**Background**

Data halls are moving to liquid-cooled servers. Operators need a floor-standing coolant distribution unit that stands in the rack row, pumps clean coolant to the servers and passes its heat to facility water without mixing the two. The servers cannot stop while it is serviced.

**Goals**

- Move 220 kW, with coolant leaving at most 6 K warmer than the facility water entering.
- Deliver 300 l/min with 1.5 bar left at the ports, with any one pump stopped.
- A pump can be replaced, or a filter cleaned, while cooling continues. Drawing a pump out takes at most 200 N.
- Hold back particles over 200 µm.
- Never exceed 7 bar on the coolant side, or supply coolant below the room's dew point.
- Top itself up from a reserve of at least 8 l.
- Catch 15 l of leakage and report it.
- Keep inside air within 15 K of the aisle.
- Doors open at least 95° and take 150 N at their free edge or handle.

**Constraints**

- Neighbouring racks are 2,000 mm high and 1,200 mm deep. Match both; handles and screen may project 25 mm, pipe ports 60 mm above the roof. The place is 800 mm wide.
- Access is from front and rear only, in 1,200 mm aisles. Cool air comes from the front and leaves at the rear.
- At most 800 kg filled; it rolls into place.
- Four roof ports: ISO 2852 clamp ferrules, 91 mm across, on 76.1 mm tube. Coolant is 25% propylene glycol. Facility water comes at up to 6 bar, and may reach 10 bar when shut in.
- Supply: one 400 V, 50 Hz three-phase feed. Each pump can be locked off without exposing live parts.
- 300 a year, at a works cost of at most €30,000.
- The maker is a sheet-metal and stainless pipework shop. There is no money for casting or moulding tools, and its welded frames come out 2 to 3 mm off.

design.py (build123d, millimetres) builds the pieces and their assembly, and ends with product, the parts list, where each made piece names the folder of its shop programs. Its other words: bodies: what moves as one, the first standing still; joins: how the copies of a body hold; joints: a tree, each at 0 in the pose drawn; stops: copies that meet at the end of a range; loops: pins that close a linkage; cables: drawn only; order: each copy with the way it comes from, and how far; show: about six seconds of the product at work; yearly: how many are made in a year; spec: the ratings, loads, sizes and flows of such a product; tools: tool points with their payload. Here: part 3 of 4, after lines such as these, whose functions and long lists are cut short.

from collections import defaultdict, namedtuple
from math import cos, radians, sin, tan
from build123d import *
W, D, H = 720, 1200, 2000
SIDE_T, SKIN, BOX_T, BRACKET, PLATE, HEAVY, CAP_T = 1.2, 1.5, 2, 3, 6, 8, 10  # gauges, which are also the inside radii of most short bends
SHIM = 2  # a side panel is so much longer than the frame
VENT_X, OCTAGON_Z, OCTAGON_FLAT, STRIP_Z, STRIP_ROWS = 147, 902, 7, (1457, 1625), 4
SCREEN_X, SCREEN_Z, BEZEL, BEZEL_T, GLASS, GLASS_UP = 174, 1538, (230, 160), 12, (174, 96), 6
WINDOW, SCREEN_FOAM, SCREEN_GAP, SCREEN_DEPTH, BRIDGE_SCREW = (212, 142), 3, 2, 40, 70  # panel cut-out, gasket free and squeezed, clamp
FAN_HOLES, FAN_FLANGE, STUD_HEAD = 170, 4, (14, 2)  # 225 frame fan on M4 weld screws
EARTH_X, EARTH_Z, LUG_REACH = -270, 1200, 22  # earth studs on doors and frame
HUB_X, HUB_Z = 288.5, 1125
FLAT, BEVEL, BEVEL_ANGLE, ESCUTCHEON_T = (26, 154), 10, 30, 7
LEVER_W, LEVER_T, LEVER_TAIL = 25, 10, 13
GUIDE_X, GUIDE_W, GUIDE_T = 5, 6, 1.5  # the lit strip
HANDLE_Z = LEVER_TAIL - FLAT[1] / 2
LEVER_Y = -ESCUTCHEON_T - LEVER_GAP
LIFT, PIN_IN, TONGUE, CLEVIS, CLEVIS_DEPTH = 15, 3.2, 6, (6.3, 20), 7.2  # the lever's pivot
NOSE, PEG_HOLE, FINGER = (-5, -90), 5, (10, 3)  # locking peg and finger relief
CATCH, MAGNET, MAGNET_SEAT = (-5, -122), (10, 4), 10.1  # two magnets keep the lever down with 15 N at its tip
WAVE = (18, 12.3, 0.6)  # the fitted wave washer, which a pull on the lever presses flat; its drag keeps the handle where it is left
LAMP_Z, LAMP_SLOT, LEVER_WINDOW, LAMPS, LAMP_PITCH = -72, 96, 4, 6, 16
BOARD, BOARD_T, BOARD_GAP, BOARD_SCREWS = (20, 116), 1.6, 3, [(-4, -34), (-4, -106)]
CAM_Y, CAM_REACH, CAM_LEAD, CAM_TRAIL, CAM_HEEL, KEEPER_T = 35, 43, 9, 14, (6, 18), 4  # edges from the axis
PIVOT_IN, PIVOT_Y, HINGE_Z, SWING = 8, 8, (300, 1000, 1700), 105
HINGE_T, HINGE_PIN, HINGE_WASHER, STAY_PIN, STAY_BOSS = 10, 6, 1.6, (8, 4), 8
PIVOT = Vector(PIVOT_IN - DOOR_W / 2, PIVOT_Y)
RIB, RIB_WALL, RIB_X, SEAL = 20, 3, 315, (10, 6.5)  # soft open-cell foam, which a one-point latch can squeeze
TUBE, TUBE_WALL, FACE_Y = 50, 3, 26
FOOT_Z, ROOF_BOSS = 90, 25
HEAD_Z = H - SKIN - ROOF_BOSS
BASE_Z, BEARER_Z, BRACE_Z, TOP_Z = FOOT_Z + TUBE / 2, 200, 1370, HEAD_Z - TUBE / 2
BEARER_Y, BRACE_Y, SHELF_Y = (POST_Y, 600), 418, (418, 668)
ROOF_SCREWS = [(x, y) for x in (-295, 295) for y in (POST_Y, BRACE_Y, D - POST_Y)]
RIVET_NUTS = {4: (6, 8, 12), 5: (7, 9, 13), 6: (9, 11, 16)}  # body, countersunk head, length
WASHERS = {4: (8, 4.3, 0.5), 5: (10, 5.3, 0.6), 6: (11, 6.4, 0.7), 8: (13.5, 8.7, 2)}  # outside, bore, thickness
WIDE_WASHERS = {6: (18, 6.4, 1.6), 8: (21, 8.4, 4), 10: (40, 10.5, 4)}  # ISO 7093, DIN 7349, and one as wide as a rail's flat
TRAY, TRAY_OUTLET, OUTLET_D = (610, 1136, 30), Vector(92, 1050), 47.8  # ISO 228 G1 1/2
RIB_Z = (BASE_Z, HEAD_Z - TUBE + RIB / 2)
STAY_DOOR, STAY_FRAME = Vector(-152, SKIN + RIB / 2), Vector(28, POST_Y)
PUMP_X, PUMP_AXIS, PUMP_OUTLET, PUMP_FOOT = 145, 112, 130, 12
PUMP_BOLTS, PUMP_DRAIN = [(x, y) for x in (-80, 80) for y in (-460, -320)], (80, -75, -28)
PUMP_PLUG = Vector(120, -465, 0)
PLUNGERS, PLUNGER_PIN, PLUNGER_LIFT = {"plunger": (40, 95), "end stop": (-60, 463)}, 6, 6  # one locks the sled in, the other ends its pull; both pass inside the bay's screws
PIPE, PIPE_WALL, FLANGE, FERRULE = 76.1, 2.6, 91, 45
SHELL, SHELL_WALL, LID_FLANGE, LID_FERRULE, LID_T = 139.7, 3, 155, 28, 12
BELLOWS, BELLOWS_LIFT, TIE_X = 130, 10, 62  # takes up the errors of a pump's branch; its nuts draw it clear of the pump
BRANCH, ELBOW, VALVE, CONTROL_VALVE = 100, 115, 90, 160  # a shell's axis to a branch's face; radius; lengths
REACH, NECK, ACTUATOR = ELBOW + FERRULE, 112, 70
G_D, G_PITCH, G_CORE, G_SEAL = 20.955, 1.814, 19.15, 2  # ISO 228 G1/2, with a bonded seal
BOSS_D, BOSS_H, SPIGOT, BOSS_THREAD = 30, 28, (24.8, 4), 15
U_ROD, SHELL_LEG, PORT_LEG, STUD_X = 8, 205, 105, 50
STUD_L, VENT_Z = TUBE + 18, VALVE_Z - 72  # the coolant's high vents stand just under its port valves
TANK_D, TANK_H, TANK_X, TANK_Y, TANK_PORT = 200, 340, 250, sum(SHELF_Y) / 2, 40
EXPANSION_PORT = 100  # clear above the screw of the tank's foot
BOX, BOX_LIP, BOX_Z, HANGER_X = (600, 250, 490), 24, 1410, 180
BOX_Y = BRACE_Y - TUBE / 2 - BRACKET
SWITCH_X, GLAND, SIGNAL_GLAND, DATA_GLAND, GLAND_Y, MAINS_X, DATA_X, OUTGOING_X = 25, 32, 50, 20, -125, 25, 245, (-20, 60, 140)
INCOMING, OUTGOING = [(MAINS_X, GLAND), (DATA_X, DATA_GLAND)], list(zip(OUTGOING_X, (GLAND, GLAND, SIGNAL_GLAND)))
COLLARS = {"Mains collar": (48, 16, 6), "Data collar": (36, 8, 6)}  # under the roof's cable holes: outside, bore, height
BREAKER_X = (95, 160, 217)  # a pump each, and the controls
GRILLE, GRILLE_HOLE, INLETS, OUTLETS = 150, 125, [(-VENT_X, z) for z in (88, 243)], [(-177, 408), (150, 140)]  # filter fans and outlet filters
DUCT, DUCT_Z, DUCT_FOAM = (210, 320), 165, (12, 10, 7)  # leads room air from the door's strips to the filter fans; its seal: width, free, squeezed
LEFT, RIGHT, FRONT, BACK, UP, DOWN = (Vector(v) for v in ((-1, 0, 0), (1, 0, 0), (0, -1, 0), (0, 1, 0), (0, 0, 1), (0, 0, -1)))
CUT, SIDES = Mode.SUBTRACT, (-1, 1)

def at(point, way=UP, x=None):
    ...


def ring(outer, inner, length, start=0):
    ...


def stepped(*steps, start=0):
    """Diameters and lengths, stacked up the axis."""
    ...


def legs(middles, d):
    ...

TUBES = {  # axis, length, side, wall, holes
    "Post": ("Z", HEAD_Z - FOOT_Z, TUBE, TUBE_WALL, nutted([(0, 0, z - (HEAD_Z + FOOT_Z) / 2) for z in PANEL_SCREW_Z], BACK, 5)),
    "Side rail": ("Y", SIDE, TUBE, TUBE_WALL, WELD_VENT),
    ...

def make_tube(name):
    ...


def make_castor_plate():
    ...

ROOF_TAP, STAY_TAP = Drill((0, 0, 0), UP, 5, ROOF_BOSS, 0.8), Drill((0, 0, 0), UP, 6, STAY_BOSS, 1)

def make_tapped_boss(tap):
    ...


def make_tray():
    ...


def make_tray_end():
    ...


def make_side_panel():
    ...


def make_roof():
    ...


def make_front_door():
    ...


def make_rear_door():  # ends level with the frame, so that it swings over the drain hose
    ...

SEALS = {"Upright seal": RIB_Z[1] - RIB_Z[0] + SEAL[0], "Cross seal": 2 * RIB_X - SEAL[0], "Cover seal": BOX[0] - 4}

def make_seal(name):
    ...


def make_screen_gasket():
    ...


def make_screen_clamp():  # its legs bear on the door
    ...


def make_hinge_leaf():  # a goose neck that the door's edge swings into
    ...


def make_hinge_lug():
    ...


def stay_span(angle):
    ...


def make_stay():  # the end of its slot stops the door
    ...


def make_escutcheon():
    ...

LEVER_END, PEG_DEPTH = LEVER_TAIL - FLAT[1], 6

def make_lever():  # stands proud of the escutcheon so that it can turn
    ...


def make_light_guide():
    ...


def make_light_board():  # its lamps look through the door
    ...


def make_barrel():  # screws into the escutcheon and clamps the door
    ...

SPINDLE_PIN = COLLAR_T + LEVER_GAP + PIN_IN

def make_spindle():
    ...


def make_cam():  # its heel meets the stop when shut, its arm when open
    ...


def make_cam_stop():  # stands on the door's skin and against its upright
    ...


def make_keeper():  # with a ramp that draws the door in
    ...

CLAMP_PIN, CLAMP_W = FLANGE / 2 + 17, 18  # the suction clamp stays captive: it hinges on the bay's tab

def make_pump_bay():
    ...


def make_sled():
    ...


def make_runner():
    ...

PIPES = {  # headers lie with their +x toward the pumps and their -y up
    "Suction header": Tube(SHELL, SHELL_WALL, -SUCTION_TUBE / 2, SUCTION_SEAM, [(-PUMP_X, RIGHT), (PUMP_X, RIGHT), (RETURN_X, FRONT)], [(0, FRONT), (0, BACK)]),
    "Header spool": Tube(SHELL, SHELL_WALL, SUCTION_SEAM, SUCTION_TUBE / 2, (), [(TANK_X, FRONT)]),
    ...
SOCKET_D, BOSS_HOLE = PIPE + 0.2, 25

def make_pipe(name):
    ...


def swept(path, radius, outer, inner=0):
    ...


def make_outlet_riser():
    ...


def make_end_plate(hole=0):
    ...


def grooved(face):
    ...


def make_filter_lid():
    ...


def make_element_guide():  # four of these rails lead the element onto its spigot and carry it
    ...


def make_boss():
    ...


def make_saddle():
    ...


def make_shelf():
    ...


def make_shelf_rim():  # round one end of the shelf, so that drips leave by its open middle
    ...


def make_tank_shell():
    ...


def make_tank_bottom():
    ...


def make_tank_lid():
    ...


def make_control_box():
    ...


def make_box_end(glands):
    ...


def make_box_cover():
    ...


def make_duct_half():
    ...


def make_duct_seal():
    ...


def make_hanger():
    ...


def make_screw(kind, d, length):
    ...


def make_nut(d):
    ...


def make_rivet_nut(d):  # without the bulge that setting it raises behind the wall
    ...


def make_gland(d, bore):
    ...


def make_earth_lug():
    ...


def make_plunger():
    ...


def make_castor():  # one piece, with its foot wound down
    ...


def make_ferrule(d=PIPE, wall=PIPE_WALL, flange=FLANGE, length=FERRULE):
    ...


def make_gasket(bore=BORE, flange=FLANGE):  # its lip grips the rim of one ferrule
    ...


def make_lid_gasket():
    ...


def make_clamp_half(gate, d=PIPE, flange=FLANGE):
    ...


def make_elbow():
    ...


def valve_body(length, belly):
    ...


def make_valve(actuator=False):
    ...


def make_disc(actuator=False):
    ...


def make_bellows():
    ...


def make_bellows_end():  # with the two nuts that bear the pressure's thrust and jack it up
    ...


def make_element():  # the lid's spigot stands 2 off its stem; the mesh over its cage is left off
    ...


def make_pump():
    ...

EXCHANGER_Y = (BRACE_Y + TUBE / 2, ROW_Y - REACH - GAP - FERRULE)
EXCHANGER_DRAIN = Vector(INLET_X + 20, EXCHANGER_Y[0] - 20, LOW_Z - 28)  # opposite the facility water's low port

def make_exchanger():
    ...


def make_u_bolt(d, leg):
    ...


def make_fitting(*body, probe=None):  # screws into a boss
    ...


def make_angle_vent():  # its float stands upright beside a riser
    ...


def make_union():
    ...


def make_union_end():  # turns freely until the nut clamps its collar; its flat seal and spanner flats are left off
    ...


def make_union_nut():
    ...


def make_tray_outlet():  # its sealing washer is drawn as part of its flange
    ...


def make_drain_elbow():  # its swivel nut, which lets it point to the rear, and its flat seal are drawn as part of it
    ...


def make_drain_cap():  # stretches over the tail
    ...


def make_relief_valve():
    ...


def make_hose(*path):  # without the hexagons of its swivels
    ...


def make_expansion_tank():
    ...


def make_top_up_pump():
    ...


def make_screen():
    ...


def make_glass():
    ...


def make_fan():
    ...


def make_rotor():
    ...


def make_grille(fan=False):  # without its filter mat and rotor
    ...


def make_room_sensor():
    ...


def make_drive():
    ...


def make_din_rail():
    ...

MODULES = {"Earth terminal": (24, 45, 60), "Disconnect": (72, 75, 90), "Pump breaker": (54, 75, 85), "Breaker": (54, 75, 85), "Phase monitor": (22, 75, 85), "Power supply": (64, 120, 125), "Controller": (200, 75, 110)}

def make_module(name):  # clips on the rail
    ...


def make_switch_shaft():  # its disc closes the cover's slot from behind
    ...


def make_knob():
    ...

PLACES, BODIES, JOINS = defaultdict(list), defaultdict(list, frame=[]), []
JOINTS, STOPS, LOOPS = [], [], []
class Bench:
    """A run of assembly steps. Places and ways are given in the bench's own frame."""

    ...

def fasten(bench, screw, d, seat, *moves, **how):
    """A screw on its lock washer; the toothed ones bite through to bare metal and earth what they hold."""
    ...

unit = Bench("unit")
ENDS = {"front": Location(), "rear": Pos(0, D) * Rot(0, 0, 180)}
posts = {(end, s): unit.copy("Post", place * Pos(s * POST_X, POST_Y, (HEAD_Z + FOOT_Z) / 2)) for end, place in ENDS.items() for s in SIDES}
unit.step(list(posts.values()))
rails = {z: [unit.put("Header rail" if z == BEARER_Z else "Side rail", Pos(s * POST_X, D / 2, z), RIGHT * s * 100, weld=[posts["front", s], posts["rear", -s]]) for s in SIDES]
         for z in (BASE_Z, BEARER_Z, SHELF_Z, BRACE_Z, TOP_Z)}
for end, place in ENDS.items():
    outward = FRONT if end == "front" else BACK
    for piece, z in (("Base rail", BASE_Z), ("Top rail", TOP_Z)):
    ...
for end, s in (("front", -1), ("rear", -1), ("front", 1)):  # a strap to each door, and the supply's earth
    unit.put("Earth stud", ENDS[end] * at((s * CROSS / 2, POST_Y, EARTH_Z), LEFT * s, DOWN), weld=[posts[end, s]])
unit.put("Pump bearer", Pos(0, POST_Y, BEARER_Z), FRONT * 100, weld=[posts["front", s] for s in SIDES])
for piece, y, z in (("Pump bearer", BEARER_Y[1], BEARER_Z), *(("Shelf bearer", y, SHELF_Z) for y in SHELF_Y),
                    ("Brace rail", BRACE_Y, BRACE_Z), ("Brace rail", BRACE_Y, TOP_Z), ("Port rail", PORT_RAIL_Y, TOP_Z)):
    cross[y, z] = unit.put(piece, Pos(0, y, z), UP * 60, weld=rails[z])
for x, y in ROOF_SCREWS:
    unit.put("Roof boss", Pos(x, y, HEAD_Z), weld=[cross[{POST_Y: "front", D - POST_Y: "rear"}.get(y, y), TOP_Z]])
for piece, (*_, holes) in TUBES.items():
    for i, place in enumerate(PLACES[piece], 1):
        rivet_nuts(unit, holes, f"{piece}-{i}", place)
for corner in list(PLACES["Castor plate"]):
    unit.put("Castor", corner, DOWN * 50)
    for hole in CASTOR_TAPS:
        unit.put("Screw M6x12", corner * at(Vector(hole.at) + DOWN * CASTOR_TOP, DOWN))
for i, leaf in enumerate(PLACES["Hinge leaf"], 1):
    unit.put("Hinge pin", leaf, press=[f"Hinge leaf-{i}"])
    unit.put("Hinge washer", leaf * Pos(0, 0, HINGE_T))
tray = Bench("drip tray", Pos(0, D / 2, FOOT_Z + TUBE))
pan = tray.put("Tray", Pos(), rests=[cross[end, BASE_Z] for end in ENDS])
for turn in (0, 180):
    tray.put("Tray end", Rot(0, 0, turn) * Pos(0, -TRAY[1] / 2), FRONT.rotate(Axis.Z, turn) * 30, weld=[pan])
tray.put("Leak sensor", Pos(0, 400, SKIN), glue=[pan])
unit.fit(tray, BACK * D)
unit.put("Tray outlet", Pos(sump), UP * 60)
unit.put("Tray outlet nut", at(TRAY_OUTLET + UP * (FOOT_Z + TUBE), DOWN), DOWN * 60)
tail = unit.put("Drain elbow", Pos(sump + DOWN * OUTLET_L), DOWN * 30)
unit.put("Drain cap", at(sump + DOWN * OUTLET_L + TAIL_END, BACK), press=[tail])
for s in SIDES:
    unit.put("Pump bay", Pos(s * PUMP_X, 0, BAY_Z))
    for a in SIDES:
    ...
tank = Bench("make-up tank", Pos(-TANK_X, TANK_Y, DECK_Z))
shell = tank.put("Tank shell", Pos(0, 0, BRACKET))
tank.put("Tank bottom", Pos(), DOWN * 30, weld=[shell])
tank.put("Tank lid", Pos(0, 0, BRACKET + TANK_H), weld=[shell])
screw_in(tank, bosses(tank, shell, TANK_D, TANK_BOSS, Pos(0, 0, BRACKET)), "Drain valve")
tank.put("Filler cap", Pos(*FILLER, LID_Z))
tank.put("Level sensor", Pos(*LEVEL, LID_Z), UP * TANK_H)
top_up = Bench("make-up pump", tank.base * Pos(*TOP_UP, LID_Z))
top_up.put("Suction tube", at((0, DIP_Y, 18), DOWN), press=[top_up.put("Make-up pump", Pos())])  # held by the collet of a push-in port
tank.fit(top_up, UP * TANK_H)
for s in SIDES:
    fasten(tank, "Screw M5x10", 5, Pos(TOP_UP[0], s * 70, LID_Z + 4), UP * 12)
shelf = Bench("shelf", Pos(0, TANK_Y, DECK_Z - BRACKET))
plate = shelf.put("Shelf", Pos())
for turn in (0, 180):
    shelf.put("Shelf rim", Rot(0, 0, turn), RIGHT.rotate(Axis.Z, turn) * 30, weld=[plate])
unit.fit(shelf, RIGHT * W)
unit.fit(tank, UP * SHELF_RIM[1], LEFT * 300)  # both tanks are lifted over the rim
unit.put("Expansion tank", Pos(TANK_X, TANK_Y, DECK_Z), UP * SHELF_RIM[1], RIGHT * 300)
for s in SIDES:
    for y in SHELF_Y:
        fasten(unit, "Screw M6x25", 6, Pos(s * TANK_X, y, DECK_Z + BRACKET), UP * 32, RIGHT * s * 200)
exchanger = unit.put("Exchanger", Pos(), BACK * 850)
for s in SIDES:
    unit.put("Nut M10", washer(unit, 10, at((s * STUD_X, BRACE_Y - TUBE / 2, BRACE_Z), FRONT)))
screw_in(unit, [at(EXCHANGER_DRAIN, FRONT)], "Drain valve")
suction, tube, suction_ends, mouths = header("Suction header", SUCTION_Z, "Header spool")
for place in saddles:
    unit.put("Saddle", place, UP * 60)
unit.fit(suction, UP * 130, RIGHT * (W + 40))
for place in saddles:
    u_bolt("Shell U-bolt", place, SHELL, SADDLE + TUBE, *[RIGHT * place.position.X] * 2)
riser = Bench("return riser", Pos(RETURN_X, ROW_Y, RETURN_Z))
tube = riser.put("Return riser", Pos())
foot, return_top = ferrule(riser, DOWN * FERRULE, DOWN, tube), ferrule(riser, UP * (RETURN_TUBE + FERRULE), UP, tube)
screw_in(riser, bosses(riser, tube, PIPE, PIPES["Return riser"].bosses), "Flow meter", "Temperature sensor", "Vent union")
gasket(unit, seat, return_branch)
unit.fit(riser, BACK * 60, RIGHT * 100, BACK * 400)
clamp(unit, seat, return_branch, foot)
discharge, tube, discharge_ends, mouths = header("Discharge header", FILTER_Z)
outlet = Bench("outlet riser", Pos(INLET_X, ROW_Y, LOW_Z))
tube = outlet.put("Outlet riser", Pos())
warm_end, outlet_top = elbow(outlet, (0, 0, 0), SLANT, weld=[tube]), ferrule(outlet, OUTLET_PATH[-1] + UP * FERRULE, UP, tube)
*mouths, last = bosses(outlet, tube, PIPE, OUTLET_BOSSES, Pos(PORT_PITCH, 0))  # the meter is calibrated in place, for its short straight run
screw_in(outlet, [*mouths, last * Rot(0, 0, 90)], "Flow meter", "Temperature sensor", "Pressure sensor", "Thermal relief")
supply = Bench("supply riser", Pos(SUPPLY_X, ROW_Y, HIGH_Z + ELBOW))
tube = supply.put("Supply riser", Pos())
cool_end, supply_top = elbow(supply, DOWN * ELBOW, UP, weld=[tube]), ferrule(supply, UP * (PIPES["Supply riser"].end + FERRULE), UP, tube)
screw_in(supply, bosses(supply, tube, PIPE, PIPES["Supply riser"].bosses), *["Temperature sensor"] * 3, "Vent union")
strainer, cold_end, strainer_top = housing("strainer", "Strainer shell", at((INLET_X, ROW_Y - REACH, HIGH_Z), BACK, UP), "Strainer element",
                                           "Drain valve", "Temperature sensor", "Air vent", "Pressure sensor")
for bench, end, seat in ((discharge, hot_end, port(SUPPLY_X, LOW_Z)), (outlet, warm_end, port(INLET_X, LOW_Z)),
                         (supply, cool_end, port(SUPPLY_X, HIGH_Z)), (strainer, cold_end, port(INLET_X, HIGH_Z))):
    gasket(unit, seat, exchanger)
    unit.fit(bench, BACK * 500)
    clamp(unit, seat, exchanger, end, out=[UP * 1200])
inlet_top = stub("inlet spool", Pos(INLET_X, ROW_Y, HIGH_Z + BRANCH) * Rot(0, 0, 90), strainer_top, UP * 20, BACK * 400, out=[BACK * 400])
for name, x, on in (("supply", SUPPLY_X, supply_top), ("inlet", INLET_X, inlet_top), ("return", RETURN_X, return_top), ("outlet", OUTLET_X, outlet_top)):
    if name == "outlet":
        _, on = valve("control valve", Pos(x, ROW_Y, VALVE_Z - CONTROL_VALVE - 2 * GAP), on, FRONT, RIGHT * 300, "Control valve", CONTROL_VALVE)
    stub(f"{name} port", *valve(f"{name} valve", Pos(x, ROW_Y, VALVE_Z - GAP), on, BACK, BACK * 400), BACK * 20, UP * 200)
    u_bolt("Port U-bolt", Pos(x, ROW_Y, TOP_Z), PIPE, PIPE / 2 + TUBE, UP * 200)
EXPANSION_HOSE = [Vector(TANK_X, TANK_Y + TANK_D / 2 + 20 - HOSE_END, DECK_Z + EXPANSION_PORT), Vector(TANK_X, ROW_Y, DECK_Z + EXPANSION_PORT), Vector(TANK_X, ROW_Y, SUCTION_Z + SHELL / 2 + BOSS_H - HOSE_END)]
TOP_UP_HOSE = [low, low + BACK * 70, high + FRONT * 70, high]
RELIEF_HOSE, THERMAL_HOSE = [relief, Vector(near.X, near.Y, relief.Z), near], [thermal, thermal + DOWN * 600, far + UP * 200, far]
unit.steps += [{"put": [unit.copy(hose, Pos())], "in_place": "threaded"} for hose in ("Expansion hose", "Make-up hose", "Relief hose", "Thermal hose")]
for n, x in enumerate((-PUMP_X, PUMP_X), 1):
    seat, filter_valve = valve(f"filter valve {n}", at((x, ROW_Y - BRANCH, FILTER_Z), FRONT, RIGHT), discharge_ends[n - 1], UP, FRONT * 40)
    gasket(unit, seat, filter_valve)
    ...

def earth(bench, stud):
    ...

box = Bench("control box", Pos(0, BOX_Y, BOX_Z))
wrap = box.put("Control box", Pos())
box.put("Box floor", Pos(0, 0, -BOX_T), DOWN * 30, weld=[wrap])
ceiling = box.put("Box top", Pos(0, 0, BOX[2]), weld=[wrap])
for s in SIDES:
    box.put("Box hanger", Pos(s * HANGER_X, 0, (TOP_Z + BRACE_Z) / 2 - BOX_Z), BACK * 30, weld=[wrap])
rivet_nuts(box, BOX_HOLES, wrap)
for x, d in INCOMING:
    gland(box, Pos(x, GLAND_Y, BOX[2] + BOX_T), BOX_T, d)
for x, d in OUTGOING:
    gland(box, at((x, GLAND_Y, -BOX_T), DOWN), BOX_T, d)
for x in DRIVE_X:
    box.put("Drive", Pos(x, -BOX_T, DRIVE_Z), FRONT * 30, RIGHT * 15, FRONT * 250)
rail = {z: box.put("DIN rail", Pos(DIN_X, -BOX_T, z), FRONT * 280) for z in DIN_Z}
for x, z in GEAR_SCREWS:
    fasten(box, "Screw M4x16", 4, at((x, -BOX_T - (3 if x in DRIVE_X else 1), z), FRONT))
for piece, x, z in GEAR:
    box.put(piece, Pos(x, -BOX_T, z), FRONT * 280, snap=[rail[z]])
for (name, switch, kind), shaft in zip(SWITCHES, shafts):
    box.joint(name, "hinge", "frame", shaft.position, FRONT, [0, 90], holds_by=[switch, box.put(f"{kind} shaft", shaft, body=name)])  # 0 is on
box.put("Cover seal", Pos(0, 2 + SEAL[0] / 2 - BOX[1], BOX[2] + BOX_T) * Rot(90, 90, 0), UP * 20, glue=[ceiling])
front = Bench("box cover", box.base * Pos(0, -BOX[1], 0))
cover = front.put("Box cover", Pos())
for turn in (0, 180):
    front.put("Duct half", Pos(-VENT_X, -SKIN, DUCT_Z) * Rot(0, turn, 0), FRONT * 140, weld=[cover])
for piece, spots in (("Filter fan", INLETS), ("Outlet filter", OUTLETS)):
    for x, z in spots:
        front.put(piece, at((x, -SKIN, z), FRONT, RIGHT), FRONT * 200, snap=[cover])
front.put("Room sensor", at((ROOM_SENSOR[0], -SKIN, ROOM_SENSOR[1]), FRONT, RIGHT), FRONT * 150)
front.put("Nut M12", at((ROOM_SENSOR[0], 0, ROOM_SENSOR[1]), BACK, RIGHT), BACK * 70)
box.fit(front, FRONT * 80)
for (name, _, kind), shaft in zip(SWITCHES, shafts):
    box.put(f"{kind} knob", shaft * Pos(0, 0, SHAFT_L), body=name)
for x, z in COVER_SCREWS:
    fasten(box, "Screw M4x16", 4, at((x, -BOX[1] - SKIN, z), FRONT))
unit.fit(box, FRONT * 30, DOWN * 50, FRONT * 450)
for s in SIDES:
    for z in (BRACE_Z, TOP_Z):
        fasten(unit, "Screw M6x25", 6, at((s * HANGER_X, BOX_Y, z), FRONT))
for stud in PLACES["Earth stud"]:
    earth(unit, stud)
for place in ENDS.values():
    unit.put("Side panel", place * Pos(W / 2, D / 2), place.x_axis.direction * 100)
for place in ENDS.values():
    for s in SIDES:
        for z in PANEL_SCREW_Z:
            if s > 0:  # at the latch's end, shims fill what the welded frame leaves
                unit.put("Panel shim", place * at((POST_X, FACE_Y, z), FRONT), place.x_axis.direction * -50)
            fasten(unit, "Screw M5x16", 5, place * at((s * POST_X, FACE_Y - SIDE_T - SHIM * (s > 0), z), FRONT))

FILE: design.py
# Doors, lowered on their pins before the roof goes on
for end, place in ENDS.items():
    door = Bench(f"{end} door", place, f"{end} door")
    skin = door.put(f"{end} door".capitalize(), Pos())
    hub = Pos(HUB_X, 0, HUB_Z)
    for z in HINGE_Z:
        door.put("Hinge lug", Pos(PIVOT + UP * (z + HINGE_T + HINGE_WASHER)), BACK * 40, weld=[skin])
    fans = [at((s * VENT_X, SKIN, OCTAGON_Z), BACK, RIGHT) for s in SIDES if end == "front"]
    bond = at((EARTH_X, SKIN, EARTH_Z), BACK, DOWN)
    door.put("Earth stud", bond, weld=[skin])
    studs = [fan * Pos(a * FAN_HOLES / 2, b * FAN_HOLES / 2) for fan in fans for a in SIDES for b in SIDES]
    for stud in studs:
        door.put("Weld stud", stud, weld=[skin])
    uprights = [door.put("Door upright", Pos(s * RIB_X, SKIN + RIB / 2, sum(RIB_Z) / 2), BACK * 40, weld=[skin]) for s in SIDES]
    ribs = [door.put("Door rail", Pos(0, SKIN + RIB / 2, z), BACK * 40, weld=[skin, *uprights]) for z in RIB_Z]
    stop = door.put("Cam stop", hub * Pos(0, 0, CAM_TRAIL), BACK * 50, weld=[skin, uprights[1]])
    door.put("Stay boss", at(STAY_DOOR + UP * (HEAD_Z - TUBE), DOWN), weld=[ribs[1]])
    for s, upright, rib, z in zip(SIDES, uprights, ribs, RIB_Z):
        door.put("Upright seal", Pos(s * RIB_X, SKIN + RIB, sum(RIB_Z) / 2), BACK * 40, glue=[upright])
        door.put("Cross seal", Pos(0, SKIN + RIB, z) * Rot(0, 90, 0), BACK * 40, glue=[rib])
    for n, fan in enumerate(fans, 1):
        door.step([door.copy(piece, fan * Pos(0, 0, STUD_HEAD[1]), body) for piece, body in (("Fan", None), ("Fan rotor", f"fan {n}"))], BACK * 40)
        door.joint(f"fan {n}", "hinge", door.name, fan.position, BACK)
    for stud in studs:
        door.put("Nut M4", stud * Pos(0, 0, STUD_HEAD[1] + FAN_FLANGE))
    earth(door, bond)
    if fans:
        screen = Pos(SCREEN_X, -SCREEN_GAP, SCREEN_Z)
        door.put("Screen gasket", Pos(SCREEN_X, 0, SCREEN_Z), FRONT * 30, glue=[skin])
        door.put("Duct seal", Pos(-VENT_X, SKIN, BOX_Z + DUCT_Z), BACK * 40, glue=[skin])
        panel = door.copy("Screen", screen)
        door.step([panel, door.copy("Screen glass", screen, glue=[panel])], FRONT * 60)
        door.put("Screen clamp", screen * Pos(0, SCREEN_DEPTH + BOX_T) * Rot(0, 0, 180), BACK * 60)
        for s in SIDES:
            fasten(door, "Screw M5x10", 5, screen * at((s * BRIDGE_SCREW, SCREEN_DEPTH + BOX_T, 0), BACK))

    escutcheon = door.put("Escutcheon", hub, FRONT * 30)
    catch = door.put("Magnet", hub * at((CATCH[0], MAGNET[1] - ESCUTCHEON_T, CATCH[1]), FRONT), glue=[escutcheon])
    barrel = door.put("Barrel", hub * at((0, SKIN, 0), FRONT, UP), BACK * 30)
    for x, z in BOARD_SCREWS:
        door.put("Board spacer", hub * at((x, SKIN, z), BACK))
    door.put("Light board", hub * at((0, SKIN + BOARD_GAP + BOARD_T, 0), FRONT, RIGHT), BACK * 30)
    for x, z in BOARD_SCREWS:
        door.put("Screw M4x12", hub * at((x, SKIN + BOARD_GAP + BOARD_T, z), BACK))
    handle, turning = Bench(f"{end} handle", place * hub * Pos(0, LEVER_Y, 0), f"{end} lever"), f"{end} spindle"
    lever = handle.put("Lever", Pos())
    handle.put("Light guide", Pos(GUIDE_X, GUIDE_T - LEVER_T, HANDLE_Z), FRONT * 20, glue=[lever])
    handle.put("Lever peg", at((NOSE[0], -PEG_DEPTH + 1, NOSE[1]), BACK), press=[lever])
    mate = handle.put("Magnet", at((CATCH[0], -MAGNET[1], CATCH[1]), BACK), glue=[lever])
    handle.put("Spindle", at((0, SPINDLE_PIN - PIN_IN, 0), FRONT, RIGHT), BACK * 20, body=turning)
    handle.put("Lever pin", at((-12, -PIN_IN, 0), RIGHT), press=[lever])
    door.fit(handle, FRONT * 60)
    wave = door.put("Wave washer", hub * at((0, CAM_Y - WAVE[2], 0), BACK), body=turning)
    cam = door.put("Cam", hub * Pos(0, CAM_Y, 0), BACK * 20, body=turning)
    door.put("Cam washer", hub * at((0, CAM_Y + PLATE, 0), BACK), body=turning)
    door.put("Cam screw", hub * at((0, CAM_Y + PLATE + 1, 0), BACK), body=turning)
    unit.fit(door, UP * 25, door.way(FRONT) * 200)

    stay_z, keeper = HEAD_Z - TUBE - STAY_BOSS, f"Keeper-{1 if end == 'front' else 2}"
    stay = unit.put("Stay", place * at(STAY_DOOR + UP * (stay_z - STAY_PIN[1]), UP, stay_span(0)), door.way((-60, 85, 0)), UP * 150, body=f"{end} stay")
    pins = [unit.put("Stay pin", place * at(point + UP * stay_z, DOWN), DOWN * 16, door.way(BACK) * (100 - point.Y), UP * 150, body=body) for point, body in ((STAY_DOOR, door.name), (STAY_FRAME, "frame"))]
    door.joint(door.name, "hinge", "frame", PIVOT, DOWN, [0, SWING], after={f"{end} lever": LIFT, turning: 90}, holds_by=[cam, keeper])  # held only when shut
    door.joint(turning, "hinge", door.name, hub.position, BACK, [0, 90], after={f"{end} lever": LIFT}, holds_by=[wave, barrel])
    handle.joint(f"{end} lever", "hinge", turning, (0, -PIN_IN, 0), LEFT, [0, LIFT], holds_by=[mate, catch])
    door.joint(f"{end} stay", "hinge", door.name, STAY_DOOR + UP * stay_z, UP)
    LOOPS.append({"between": [f"{end} stay", "frame"], "type": "slot", "at": door.point(STAY_FRAME + UP * stay_z), "axis": UP, "along": door.way(stay_span(0).normalized())})
    STOPS += [{"joint": door.name, "at": SWING, "between": [stay, pins[1]]}, {"joint": f"{end} lever", "at": LIFT, "between": [lever, escutcheon]},
              *({"joint": turning, "at": angle, "between": [cam, stop]} for angle in (0, 90))]

roof = Bench("roof", Pos(0, 0, H))
sheet = roof.put("Roof", Pos(0, D / 2))
for piece, (x, _) in zip(COLLARS, INCOMING):
    roof.put(piece, at((x, BOX_Y + GLAND_Y, -SKIN), DOWN), glue=[sheet])
unit.fit(roof, UP * 100)
for x, y in ROOF_SCREWS:
    fasten(unit, "Screw M5x10", 5, Pos(x, y, H))


# ---------------------------------------------------------------- wiring
# Each line is a whole cable with all its cores, and the signal cables start at one point of the controller
def cable(d, *stations, finish="black rubber"):
    """Through points on the frame, or pairs of a body and a point."""
    bodies, points = zip(*[(s[0], Vector(s[1])) if isinstance(s, tuple) and len(s) == 2 else ("frame", Vector(s)) for s in stations])
    ways = [(points[min(i + 1, len(points) - 1)] - points[max(i - 1, 0)]).normalized() for i in range(len(points))]
    return {"d": d, "finish": finish, "through": list(zip(bodies, points, ways))}


def lead(copy, point, way, length=35):
    """A terminal on a copy, and a point straight out from it."""
    piece, _, n = copy.rpartition("-")
    body, place = next(body for body, names in BODIES.items() if copy in names), PLACES[piece][int(n) - 1]
    return [(body, (place * Pos(Vector(point) + way * s)).position) for s in (0, length)]


def terminal(copy, way, x=0):
    width, depth, height = MODULES[copy.rpartition("-")[0]]
    return lead(copy, Vector(x, -depth / 2) + way * height / 2, way, 25)


def lug(n):
    return lead(f"Earth lug-{n}", (LUG_REACH, 0, 2), RIGHT, 25)


def out_of_box(x):
    return [(x, BOX_Y + GLAND_Y, BOX_Z + z) for z in (35, 0, -35, -65)]


def wire(d, start, end, *between, **look):
    return cable(d, *start, *between, *end[::-1], **look)


LANE_X, LANE_Z, EARTH = 170, BRACE_Z - 38, "#9bbf2e plastic"  # the signal cables pass between the exchanger and a tank
MAINS, NETWORK = ([(x, BOX_Y + GLAND_Y, z) for z in (H + 24, H - 20, BOX_Z + BOX[2] + 30, BOX_Z + BOX[2] - 10)] for x, _ in INCOMING)
SIGNALS = [*terminal("Controller-1", DOWN), *out_of_box(OUTGOING_X[2])]
TO_MIDDLE = [(LANE_X, BRACE_Y, LANE_Z), (LANE_X, 760, LANE_Z)]
TO_REAR = [*TO_MIDDLE, (LANE_X, 1060, LANE_Z), (0, 1110, LANE_Z)]
HINGE_LOOP = [(-200, 120, 1260), (-280, 110, 1000), ("front door", (-280, 45, 980)), ("front door", (-200, 14, 1100))]  # hangs slack, for the door's swing
HEIGHTS = {"Temperature sensor": 47, "Pressure sensor": 54, "Flow meter": 82}
CABLES = [  # every lead of a 16 A breaker is 3 x 2.5 mm2, 8 across
    wire(15, MAINS, terminal("Disconnect-1", UP)), wire(4, MAINS, terminal("Earth terminal-1", UP), finish=EARTH),
    *(wire(8, terminal("Disconnect-1", DOWN), terminal(copy, DOWN)) for copy in ("Pump breaker-1", "Pump breaker-2", "Breaker-1")),
    wire(8, terminal("Breaker-1", UP), terminal("Phase monitor-1", UP)),
    *(wire(8, terminal(f"Pump breaker-{n}", UP), lead(f"Drive-{n}", (0, -100, 130), UP), (-60, BOX_Y - 70, BOX_Z + 450)) for n in (1, 2)),
    wire(8, terminal("Breaker-1", UP), terminal("Power supply-1", UP), (BREAKER_X[2], BOX_Y - 130, BOX_Z + 430), (120, BOX_Y - 130, BOX_Z + 270)),
    wire(5, terminal("Power supply-1", DOWN), terminal("Controller-1", DOWN, -70)),
    wire(4, terminal("Phase monitor-1", DOWN), terminal("Controller-1", UP, 80)),
    *(wire(4, terminal("Earth terminal-1", UP), lead(f"Drive-{n}", (0, -60, 130), UP), (-60, BOX_Y - 45, BOX_Z + 445), finish=EARTH) for n in (1, 2)),
    wire(4, terminal("Earth terminal-1", DOWN), terminal("Power supply-1", UP, -22), finish=EARTH),
    *(wire(5, terminal("Controller-1", UP, -60), lead(f"Drive-{n}", (0, -150, -130), DOWN), (-55, BOX_Y - 150, BOX_Z + 220), (-55, BOX_Y - 150, BOX_Z + 90)) for n in (1, 2)),
    *(wire(12, lead(f"Drive-{n}", (0, -100, -130), DOWN), lead(f"Pump-{n}", PUMP_PLUG, FRONT), *out_of_box(x), *((s * PUMP_X + PUMP_PLUG.X, y, z) for y, z in ((230, 1000), (190, 620), (150, 440))))
      for n, x, s in zip((1, 2), OUTGOING_X, SIDES)),
    wire(7, NETWORK, terminal("Controller-1", UP, 95), (DATA_X, BOX_Y + GLAND_Y, BOX_Z + 290), finish="#2a62c9 plastic"),
    *(wire(3, terminal("Controller-1", UP, -80), end, (30, BOX_Y - 150, BOX_Z + 240))
      for end in (*(lead(f"Filter fan-{n}", (GRILLE_HOLE / 2, 0, -55), RIGHT, 25) for n in (1, 2)), lead("Room sensor-1", (0, 0, -14), DOWN, 20))),
    wire(7, SIGNALS, lead("Screen-1", (0, 25, 1 - WINDOW[1] / 2), DOWN), *HINGE_LOOP, ("front door", (SCREEN_X, 14, 1250))),
    *(wire(4, SIGNALS, lead(f"Fan-{n}", (0, -106, 20), FRONT), *HINGE_LOOP) for n in (1, 2)),
    wire(3, SIGNALS, lead("Light board-1", (GUIDE_X, LAMP_Z - 38, 0), DOWN, 14), *HINGE_LOOP, ("front door", (250, 20, 1060))),

    wire(3, SIGNALS, lead("Light board-2", (GUIDE_X, LAMP_Z - 38, 0), DOWN, 14), *TO_REAR[:3], (280, D - 110, 1000), *(("rear door", point) for point in ((280, D - 45, 980), (200, D - 14, 1100), (-250, D - 20, 1060)))),
    wire(5, SIGNALS, lead("Control valve-1", (NECK + 35, 0, -70), DOWN), *TO_MIDDLE),

    wire(4, SIGNALS, lead("Make-up pump-1", (0, -55, TANK_PORT), FRONT), (-200, 330, 1320)),
    wire(4, SIGNALS, lead("Level sensor-1", (0, 0, 25), UP, 20), (-180, 340, 1320), (-190, 480, 1320)),
    wire(4, SIGNALS, lead("Leak sensor-1", (0, 0, 15), UP), *TO_REAR, (0, 1110, 300)),
    wire(4, *(lead("Leak sensor-1", (s * 25, 0, 3), RIGHT * s) for s in SIDES),  # the sensing cord, once round the tray
         *((s * x, y, FOOT_Z + TUBE + SKIN + 3) for s in SIDES for x, y in ((170, 980), (230, 880), (230, 220), (140, 120))[::-s]), finish="#e8c21a plastic"),
    *(wire(4, SIGNALS, lead(f"{piece}-{n}", (0, 0, high), UP, 25), *([*TO_REAR, (tip.X, 1100, tip.Z + 25)] if tip.Y > TANK_Y else [(0, 330, 1000), (tip.X, 330, 830)]))
      for piece, high in HEIGHTS.items() for n, place in enumerate(PLACES[piece], 1) for tip in [(place * Pos(0, 0, high + 25)).position]),
    wire(4, terminal("Earth terminal-1", DOWN), lug(3), (-25, BOX_Y - 145, BOX_Z + 250), (100, BOX_Y - 145, BOX_Z + 90), *out_of_box(OUTGOING_X[2]), (250, 120, 1160), finish=EARTH),
    *(wire(4, lug(n), lug(n + 3), (place * Pos(-280, 35, 1090)).position, finish=EARTH) for n, place in enumerate(ENDS.values(), 1)),
]


def copies(name, piece):
    return [place * piece for place in PLACES[name]]


if __name__ == "__main__":
    assembly = Compound(children=[
        *copies("Post", make_tube("Post")),  # Post
        *copies("Side rail", make_tube("Side rail")),  # Side rail
        *copies("Header rail", make_tube("Header rail")),  # Header rail
        *copies("Base rail", make_tube("Base rail")),  # Base rail
        *copies("Top rail", make_tube("Top rail")),  # Top rail
        *copies("Pump bearer", make_tube("Pump bearer")),  # Pump bearer
        *copies("Shelf bearer", make_tube("Shelf bearer")),  # Shelf bearer
        *copies("Brace rail", make_tube("Brace rail")),  # Brace rail
        *copies("Port rail", make_tube("Port rail")),  # Port rail
        *copies("Door upright", make_tube("Door upright")),  # Door upright
        *copies("Door rail", make_tube("Door rail")),  # Door rail
        *copies("Castor plate", make_castor_plate()),  # Castor plate
        *copies("Roof boss", make_tapped_boss(ROOF_TAP)),  # Roof boss
        *copies("Stay boss", make_tapped_boss(STAY_TAP)),  # Stay boss
        *copies("Tray", make_tray()),  # Tray
        *copies("Tray end", make_tray_end()),  # Tray end
        *copies("Side panel", make_side_panel()),  # Side panel
        *copies("Roof", make_roof()),  # Roof
        *copies("Front door", make_front_door()),  # Front door
        *copies("Rear door", make_rear_door()),  # Rear door
        *copies("Screen gasket", make_screen_gasket()),  # Screen gasket
        *copies("Hinge leaf", make_hinge_leaf()),  # Hinge leaf
        *copies("Hinge lug", make_hinge_lug()),  # Hinge lug
        *copies("Stay", make_stay()),  # Stay
        *copies("Escutcheon", make_escutcheon()),  # Escutcheon
        *copies("Lever", make_lever()),  # Lever
        *copies("Light guide", make_light_guide()),  # Light guide
        *copies("Light board", make_light_board()),  # Light board
        *copies("Barrel", make_barrel()),  # Barrel
        *copies("Spindle", make_spindle()),  # Spindle
        *copies("Cam", make_cam()),  # Cam
        *copies("Cam stop", make_cam_stop()),  # Cam stop
        *copies("Keeper", make_keeper()),  # Keeper
        *copies("Pump bay", make_pump_bay()),  # Pump bay
        *copies("Sled", make_sled()),  # Sled
        *copies("Runner", make_runner()),  # Runner
        *copies("Outlet riser", make_outlet_riser()),  # Outlet riser
        *copies("Filter lid", make_filter_lid()),  # Filter lid
        *copies("Element guide", make_element_guide()),  # Element guide
        *copies("Boss", make_boss()),  # Boss
        *copies("Saddle", make_saddle()),  # Saddle
        *copies("Shelf", make_shelf()),  # Shelf
        *copies("Shelf rim", make_shelf_rim()),  # Shelf rim
        *copies("Tank shell", make_tank_shell()),  # Tank shell
        *copies("Tank bottom", make_tank_bottom()),  # Tank bottom
        *copies("Tank lid", make_tank_lid()),  # Tank lid
        *copies("Control box", make_control_box()),  # Control box
        *copies("Box cover", make_box_cover()),  # Box cover
        *copies("Duct half", make_duct_half()),  # Duct half
        *copies("Duct seal", make_duct_seal()),  # Duct seal
        *copies("Upright seal", make_seal("Upright seal")),  # Upright seal
        *copies("Cross seal", make_seal("Cross seal")),  # Cross seal
        *copies("Cover seal", make_seal("Cover seal")),  # Cover seal
        *copies("Suction header", make_pipe("Suction header")),  # Suction header
        *copies("Header spool", make_pipe("Header spool")),  # Header spool
        *copies("Discharge header", make_pipe("Discharge header")),  # Discharge header
        *copies("Filter shell", make_pipe("Filter shell")),  # Filter shell
        *copies("Strainer shell", make_pipe("Strainer shell")),  # Strainer shell
        *copies("Return riser", make_pipe("Return riser")),  # Return riser
        *copies("Supply riser", make_pipe("Supply riser")),  # Supply riser
        *copies("Branch tube", make_pipe("Branch tube")),  # Branch tube
        *copies("Stub tube", make_pipe("Stub tube")),  # Stub tube
        *copies("End cap", make_end_plate()),  # End cap
        *copies("End ring", make_end_plate(SOCKET_D)),  # End ring
        *copies("Box floor", make_box_end(OUTGOING)),  # Box floor
        *copies("Box top", make_box_end(INCOMING)),  # Box top
        *copies("Box hanger", make_hanger()),  # Box hanger
        *copies("Castor", make_castor()),  # Castor
        *copies("Ferrule", make_ferrule()),  # Ferrule
        *copies("Elbow", make_elbow()),  # Elbow
        *copies("Gasket", make_gasket()),  # Gasket
        *copies("Valve", make_valve()),  # Valve
        *copies("Pump", make_pump()),  # Pump
        *copies("Bellows", make_bellows()),  # Bellows
        *copies("Bellows end", make_bellows_end()),  # Bellows end
        *copies("Exchanger", make_exchanger()),  # Exchanger
        *copies("Expansion tank", make_expansion_tank()),  # Expansion tank
        *copies("Screen", make_screen()),  # Screen
        *copies("Screen clamp", make_screen_clamp()),  # Screen clamp
        *copies("Fan", make_fan()),  # Fan
        *copies("Filter fan", make_grille(True)),  # Filter fan
        *copies("Outlet filter", make_grille()),  # Outlet filter
        *copies("Gland", make_gland(GLAND, 16)),  # Gland
        *copies("Signal gland", make_gland(SIGNAL_GLAND, 35)),  # Signal gland
        *copies("Data gland", make_gland(DATA_GLAND, 8)),  # Data gland
        *copies("Drive", make_drive()),  # Drive
        *copies("DIN rail", make_din_rail()),  # DIN rail
        *copies("Lid ferrule", grooved(make_ferrule(SHELL, SHELL_WALL, LID_FLANGE, LID_FERRULE))),  # Lid ferrule
        *copies("Lid gasket", make_lid_gasket()),  # Lid gasket
        *copies("Lid handle", swept([(0, -45, 0), (0, -45, 36), (0, 45, 36), (0, 45, 0)], 12, 8)),  # Lid handle
        *copies("Clamp back", make_clamp_half(False)),  # Clamp back
        *copies("Clamp gate", make_clamp_half(True)),  # Clamp gate
        *copies("Lid clamp back", make_clamp_half(False, SHELL, LID_FLANGE)),  # Lid clamp back
        *copies("Lid clamp gate", make_clamp_half(True, SHELL, LID_FLANGE)),  # Lid clamp gate
        *copies("Valve disc", make_disc()),  # Valve disc
        *copies("Control valve", make_valve(True)),  # Control valve
        *copies("Control valve disc", make_disc(True)),  # Control valve disc
        *copies("Check valve", valve_body(VALVE, 44)),  # Check valve
        *copies("Filter element", make_element()),  # Filter element
        *copies("Strainer element", make_element()),  # Strainer element
        *copies("Shell U-bolt", make_u_bolt(SHELL, SHELL_LEG)),  # Shell U-bolt
        *copies("Port U-bolt", make_u_bolt(PIPE, PORT_LEG)),  # Port U-bolt
        *copies("Make-up pump", make_top_up_pump()),  # Make-up pump
        *copies("Suction tube", ring(10, 7, TANK_H + 10)),  # Suction tube
        *copies("Expansion hose", make_hose(*EXPANSION_HOSE)),  # Expansion hose
        *copies("Make-up hose", make_hose(*TOP_UP_HOSE)),  # Make-up hose
        *copies("Filler cap", stepped((24, 10), (36, 14), start=-10)),  # Filler cap
        *copies("Level sensor", stepped((12, 300), (16, 8), (24, 25), start=-308)),  # Level sensor
        *copies("Leak sensor", stepped((50, 15))),  # Leak sensor
        *copies("Room sensor", make_room_sensor()),  # Room sensor
        *copies("Tray outlet", make_tray_outlet()),  # Tray outlet
        *copies("Tray outlet nut", make_nut(OUTLET_D)),  # Tray outlet nut
        *copies("Drain elbow", make_drain_elbow()),  # Drain elbow
        *copies("Drain cap", make_drain_cap()),  # Drain cap
        *copies("Temperature sensor", make_fitting((18, 35), probe=(6, 32))),  # Temperature sensor
        *copies("Pressure sensor", make_fitting((22, 30), (14, 12))),  # Pressure sensor

        *copies("Flow meter", make_fitting((24, 20), (60, 50), probe=(12, 32))),  # Flow meter
        *copies("Relief valve", make_relief_valve()),  # Relief valve
        *copies("Relief hose", make_hose(*RELIEF_HOSE)),  # Relief hose
        *copies("Thermal relief", make_relief_valve()),  # Thermal relief
        *copies("Branch relief", make_relief_valve()),  # Branch relief
        *copies("Mains collar", ring(*COLLARS["Mains collar"])),  # Mains collar
        *copies("Data collar", ring(*COLLARS["Data collar"])),  # Data collar
        *copies("Thermal hose", make_hose(*THERMAL_HOSE)),  # Thermal hose
        *copies("Angle vent", make_angle_vent()),  # Angle vent
        *copies("Vent union", make_union()),  # Vent union
        *copies("Vent union end", make_union_end()),  # Vent union end
        *copies("Vent union nut", make_union_nut()),  # Vent union nut
        *copies("Air vent", make_fitting((42, 40), (10, 8))),  # Air vent
        *copies("Drain valve", make_fitting((26, 22), (18, 14))),  # Drain valve
        *copies("Screen glass", make_glass()),  # Screen glass

        *copies("Fan rotor", make_rotor()),  # Fan rotor
        *copies("Disconnect knob", make_knob()),  # Disconnect knob
        *copies("Disconnect shaft", make_switch_shaft()),  # Disconnect shaft
        *copies("Breaker knob", make_knob()),  # Breaker knob
        *copies("Breaker shaft", make_switch_shaft()),  # Breaker shaft
        *copies("Gland nut", make_nut(GLAND)),  # Gland nut
        *copies("Signal gland nut", make_nut(SIGNAL_GLAND)),  # Signal gland nut
        *copies("Data gland nut", make_nut(DATA_GLAND)),  # Data gland nut
        *copies("Earth terminal", make_module("Earth terminal")),  # Earth terminal
        *copies("Disconnect", make_module("Disconnect")),  # Disconnect
        *copies("Pump breaker", make_module("Pump breaker")),  # Pump breaker
        *copies("Breaker", make_module("Breaker")),  # Breaker
        *copies("Phase monitor", make_module("Phase monitor")),  # Phase monitor
        *copies("Power supply", make_module("Power supply")),  # Power supply
        *copies("Controller", make_module("Controller")),  # Controller
        *copies("Weld stud", stepped(STUD_HEAD, (4, 12))),  # Weld stud
        *copies("Earth stud", stepped(STUD_HEAD, (6, 12))),  # Earth stud
        *copies("Bonded seal", ring(28.6, 21.5, G_SEAL)),  # Bonded seal
        *copies("Lock washer M4", ring(*WASHERS[4])),  # Lock washer M4
        *copies("Lock washer M5", ring(*WASHERS[5])),  # Lock washer M5
        *copies("Lock washer M6", ring(*WASHERS[6])),  # Lock washer M6
        *copies("Lock washer M8", ring(*WASHERS[8])),  # Lock washer M8
        *copies("Wide washer M6", ring(*WIDE_WASHERS[6])),  # Wide washer M6
        *copies("Wide washer M8", ring(*WIDE_WASHERS[8])),  # Wide washer M8
        *copies("Wide washer M10", ring(*WIDE_WASHERS[10])),  # Wide washer M10
        *copies("Panel shim", ring(14, 5.5, SHIM)),  # Panel shim
        *copies("Rivet nut M4", make_rivet_nut(4)),  # Rivet nut M4
        *copies("Rivet nut M5", make_rivet_nut(5)),  # Rivet nut M5
        *copies("Rivet nut M6", make_rivet_nut(6)),  # Rivet nut M6
        *copies("Earth lug", make_earth_lug()),  # Earth lug
        *copies("Stay pin", stepped((6, 11), STAY_PIN, (13, 5.5), start=-11)),  # Stay pin
        *copies("Board spacer", ring(8, 4.3, BOARD_GAP)),  # Board spacer
        *copies("Plunger", make_plunger()),  # Plunger
        *copies("Plunger pin", stepped((PLUNGER_PIN, 36.5), (25, 16), start=-22.5)),  # Plunger pin
        *copies("Clamp pin", stepped((5, 9.5), (6, CLAMP_W + 0.2), (10, 4.5), start=-9.5)),  # Clamp pin
        *copies("Jaw stop", make_screw("ISO4762", 6, 10)),  # Jaw stop
        *copies("Cam washer", ring(12, 4.3, 1)),  # Cam washer
        *copies("Wave washer", ring(*WAVE)),  # Wave washer
        *copies("Magnet", stepped(MAGNET)),  # Magnet
        *copies("Hinge washer", ring(11, 6.4, HINGE_WASHER)),  # Hinge washer
        *copies("Hinge pin", stepped((HINGE_PIN, 20))),  # Hinge pin
        *copies("Lever pin", stepped((3, 24))),  # Lever pin
        *copies("Lever peg", stepped((4, 10))),  # Lever peg
        *copies("Nut M4", make_nut(4)),  # Nut M4
        *copies("Nut M5", make_nut(5)),  # Nut M5
        *copies("Nut M6", make_nut(6)),  # Nut M6
        *copies("Nut M8", make_nut(8)),  # Nut M8
        *copies("Nut M10", make_nut(10)),  # Nut M10
        *copies("Nut M12", make_nut(12)),  # Nut M12
        *copies("Screw M4x16", make_screw("ISO7380", 4, 16)),  # Screw M4x16
        *copies("Screw M4x12", make_screw("ISO7380", 4, 12)),  # Screw M4x12
        *copies("Screw M5x10", make_screw("ISO7380", 5, 10)),  # Screw M5x10
        *copies("Screw M5x16", make_screw("ISO7380", 5, 16)),  # Screw M5x16
        *copies("Screw M6x12", make_screw("ISO7380", 6, 12)),  # Screw M6x12
        *copies("Screw M6x25", make_screw("ISO7380", 6, 25)),  # Screw M6x25
        *copies("Cam screw", make_screw("ISO7380", 4, 10)),  # Cam screw
        *copies("Bay screw", make_screw("ISO7380", 6, 20)),  # Bay screw
        *copies("Pump screw", make_screw("ISO4762", 8, 25)),  # Pump screw
        *copies("Runner screw", make_screw("ISO10642", 5, 16)),  # Runner screw
    ])


def made(name, material, finish):
    return name, {"folder": name.lower().replace(" ", "_"), "material": material, "finish": finish}


def bought(name, material="stainless steel 304", finish=None, grams=None, *threads):
    return {"bought": name, "material": material, "finish": finish or material, **({"grams": grams} if grams else {}), **({"threads": threads} if threads else {})}


def thread(d, pitch, start, end, male=True):
    return {"male": male, "d": d, "pitch": pitch, "from": start, "to": end}


def fitting(name, grams, finish=None, *outlet):
    return bought(f"{name}, G1/2", "stainless steel 316", finish, grams, thread(G_D, G_PITCH, (0, 0, G_SEAL), (0, 0, -12)), *outlet)


def tapped(mouth, way):
    return thread(G_D, G_PITCH, mouth, Vector(mouth) + way * BOSS_THREAD, False)


def hose(path, count=2):
    ends = ((path[0], path[1]), (path[-1], path[-2]))[:count]
    return bought(f"braided EPDM hose DN13 with {count} crimped, self-sealing swivel G1/2, {round(Polyline(*path).length, -1):.0f} long", "rubber EPDM", "stainless steel", None,
                  *(thread(G_D, G_PITCH, a + (b - a).normalized() * 14, a) for a, b in ends))


def u_threads(d, leg):
    return [thread(U_ROD, 1.25, (x, 30 - leg, 0), (x, -leg, 0)) for x in legs([0], d)]


PITCH = {4: 0.7, 5: 0.8, 6: 1}
GREY, DARK, STEEL, BLACK = "#4b5159 paint", "#24272b paint", "stainless steel", "black plastic"
MADE = {
    ("mild steel S235", DARK): [*list(TUBES)[:-2], "Castor plate", "Roof boss", "Stay boss", "Keeper", "Hinge leaf"],  # a stay boss on a door takes the door's grey
    ("mild steel S235", GREY): ["Door upright", "Door rail", "Hinge lug", "Cam stop"],
    ("mild steel S235", "zinc steel"): ["Stay", "Pump bay", "Sled", "Shelf", "Shelf rim", "Screen clamp"],
    ("steel DC01", GREY): ["Front door", "Rear door", "Side panel", "Roof"],
    ("steel DC01", "#c9cbc8 paint"): ["Control box", "Box floor", "Box top", "Box cover", "Box hanger", "Duct half"],
    ("stainless steel 304", STEEL): [*PIPES, "Outlet riser", "End cap", "End ring", "Filter lid", "Element guide", "Boss", "Tray", "Tray end", "Tank shell", "Tank bottom", "Tank lid", "Cam"],
    ("alloy steel 42CrMo4", "zinc steel"): ["Spindle"],
    ("brass C360", "brass"): ["Barrel"],
    ("aluminium 6061-T6", "#363a3f paint"): ["Escutcheon", "Lever"],
    ("acrylic", "#b0ffe4 plastic"): ["Light guide"],
    ("FR4", "green"): ["Light board"],
    ("HDPE", "white plastic"): ["Runner"],
    ("PP", "#1f6b45 plastic"): ["Saddle"],
    ("foam", "black foam"): [*SEALS, "Screen gasket", "Duct seal"],
}
STANDARD = {**{f"Screw {size}": f"ISO7380 {size}" for size in ("M4x12", "M4x16", "M5x10", "M5x16", "M6x12", "M6x25")},
            **{f"Nut M{d}": f"ISO10511 M{d}" for d in (4, 5, 8, 10)}, "Nut M6": "ISO4032 M6", "Cam screw": "ISO7380 M4x10", "Jaw stop": "ISO4762 M6x10",
            "Bay screw": "ISO7380 M6x20", "Pump screw": "ISO4762 M8x25", "Runner screw": "ISO10642 M5x16", "Nut M12": "ISO4035 M12x1.5", "Magnet": "MAGNET 10x4"}
CLAMP, LID_CLAMP = (f"hinged clamp with wing nut for ferrule {d}, 16 bar" for d in (FLANGE, LID_FLANGE))
BUTTERFLY, MODULATING = "butterfly valve DN65 with notched lever, clamp ends, EPDM seat, Cv 200", "control valve DN65, clamp ends, Cv 70, geared actuator 24 V 5 W 0-10 V"
SCREEN, FAN = "touchscreen 8 inch 24 V 10 W", "fan 225 x 80 24 V 25 W 300 CFM 150 Pa with finger guard"
SWITCH, INDEX, CABLE_GLAND = "lockable disconnect switch 3-pole 400 V 32 A with shaft and cover-interlock knob", "sprung index plunger M12x1.5, pin 6, with rest position", "cable gland M32 with lock nut"
MULTI_GLAND, SMALL_GLAND = "cable gland M50 with multi-hole seal for 26 cables and lock nut", "cable gland M20 with lock nut"
ISOLATOR = "lockable circuit breaker 3-pole 400 V 16 A with shaft and cover-interlock knob, clips on the rail"
FLEXIBLE = f"stainless bellows DN65, 16 bar, clamp ends, {BELLOWS} long, float 3, with tie rods whose nuts jack it {BELLOWS_LIFT} shorter"
SUMP, UNION = "tank outlet G1 1/2 with EPDM seal and back nut", "three-piece union G1/2 male to female, flat EPDM seal, 16 bar"
BOUGHT = {
    "Castor": bought("levelling castor 250 kg, plate 73 x 73", "aluminium A380", "#d8d2bd paint", 750),
    **{name: bought(f"wide-flange weld screw M{d}x12", "mild steel S235", "steel", None, thread(d, PITCH[d], (0, 0, STUD_HEAD[1]), (0, 0, 14))) for name, d in (("Weld stud", 4), ("Earth stud", 6))},
    **{f"Rivet nut M{d}": bought(f"countersunk, knurled rivet nut M{d}", "cold-heading steel C10C", "zinc steel", None, thread(d, PITCH[d], (0, 0, d + 2 - length), (0, 0, -length), False))
       for d, (_, _, length) in RIVET_NUTS.items()},
    **{f"Lock washer M{d}": bought(f"toothed lock washer DIN 6798 M{d}") for d in (4, 5, 6)}, "Lock washer M8": bought("wedge lock washer pair M8"),
    "Cam washer": bought("serrated contact washer 4.3 x 12 x 1"), "Hinge washer": bought("nylon washer 6.4 x 11 x 1.6", "PA6", "white plastic"),
    **{f"Wide washer M{d}": bought(f"wide washer {bore} x {outside} x {t}") for d, (outside, bore, t) in WIDE_WASHERS.items()}, "Panel shim": bought("shim washer 5.5 x 14, picked from 0.5 to 3.5 thick"),
    "Wave washer": bought("wave spring washer 12.3 x 18 x 0.4, three waves, free height 0.9, 90 N at 0.6", "stainless spring steel 301", STEEL) | {"flexible": True},
    "Hinge pin": bought("grooved pin 6x20, grooved over half its length"), "Lever peg": bought("grooved pin 4x10, grooved over half its length"),
    "Lever pin": bought("coiled spring pin 3x24"), "Earth lug": bought("crimp ring lug M6 for 6 mm2", "copper", "tin"),
    "Stay pin": bought("shoulder screw 8x4 M6 with locking patch", "alloy steel 42CrMo4", "blackened steel", None, thread(6, 1, (0, 0, 0), (0, 0, -11))),
    "Board spacer": bought("spacer 4.3 x 8 x 3", "PA6", "white plastic"),
    "Plunger": bought(INDEX, "stainless steel 304", None, None, thread(12, 1.5, (0, 0, 0), (0, 0, -17))), "Plunger pin": bought(INDEX, finish="#2a62c9 plastic", grams=20),
    "Clamp pin": bought("shoulder screw 6x18 M5", "stainless steel 304", None, None, thread(5, 0.8, (0, 0, 0), (0, 0, -9.5))),
    "Ferrule": bought("weld ferrule ISO 2852, tube 76.1, flange 91, 45 long"),
    "Lid ferrule": bought("weld ferrule DIN 32676, tube 139.7, flange 155, 28 long"), "Lid handle": bought("weld-on bow handle 90 x 40, rod 8"),
    "Elbow": bought("weld elbow 90 deg, 76.1 x 2.6, R115"),
    "Gasket": bought("lipped clamp gasket 91, EPDM", "rubber EPDM", "black rubber"),
    "Lid gasket": bought("lipped clamp gasket 155, EPDM", "rubber EPDM", "black rubber"),
    "Clamp back": bought(CLAMP), "Clamp gate": bought(CLAMP), "Lid clamp back": bought(LID_CLAMP), "Lid clamp gate": bought(LID_CLAMP),
    "Shell U-bolt": bought("U-bolt M8 for tube 139.7", "stainless steel 304", None, None, *u_threads(SHELL, SHELL_LEG)),
    "Port U-bolt": bought("U-bolt M8 for tube 76.1", "stainless steel 304", None, None, *u_threads(PIPE, PORT_LEG)),
    "Valve": bought(BUTTERFLY, grams=1700), "Valve disc": bought(BUTTERFLY, finish="#2a62c9 plastic", grams=400),
    "Control valve": bought(MODULATING, finish="#e07b1a plastic", grams=4200), "Control valve disc": bought(MODULATING, grams=400),
    "Check valve": bought("spring check valve DN65 with 1 mm bleed hole, clamp ends, Cv 100", grams=1600),
    "Bellows": bought(FLEXIBLE, "stainless steel 316", grams=1000), "Bellows end": bought(FLEXIBLE, "stainless steel 316", grams=700),
    "Filter element": bought("washable stainless mesh filter element 150 um, 88 x 287", grams=500),
    "Strainer element": bought("stainless mesh strainer element 250 um, 88 x 287", grams=500),
    "Pump": bought("horizontal multistage pump 350 l/min at 3 bar, stainless, motor 400 V 4 kW IE3 IP55 with IP67 plug, lifting eye and drain port", "stainless steel 304", "#2f5f9e paint", 42000,
                   tapped(PUMP_DRAIN, LEFT)),
    "Exchanger": bought("brazed plate heat exchanger 250 kW, 100 plates, 16 bar, Cv 35, in its insulating jacket", "stainless steel 316", "#2b2d30 plastic", 85000,
                        *(thread(10, 1.5, (s * STUD_X, BRACE_Y, BRACE_Z), (s * STUD_X, EXCHANGER_Y[0] - STUD_L, BRACE_Z)) for s in SIDES), tapped(EXCHANGER_DRAIN, BACK)),
    "Expansion tank": bought("diaphragm expansion tank 12 l, 10 bar", "stainless steel 304", "#b8322a paint", 3500, tapped((0, TANK_D / 2 + 20, EXPANSION_PORT), FRONT)),
    "Make-up pump": bought("diaphragm make-up pump 24 V 30 W with check valve and push-in inlet 10", "PP", BLACK, 900, tapped((0, 63, TANK_PORT), FRONT)),
    "Expansion hose": hose(EXPANSION_HOSE), "Make-up hose": hose(TOP_UP_HOSE), "Relief hose": hose(RELIEF_HOSE, 1), "Thermal hose": hose(THERMAL_HOSE, 1),
    "Suction tube": bought(f"PE hose 10 x 7, {TANK_H + 10} long", "HDPE", "white plastic"),
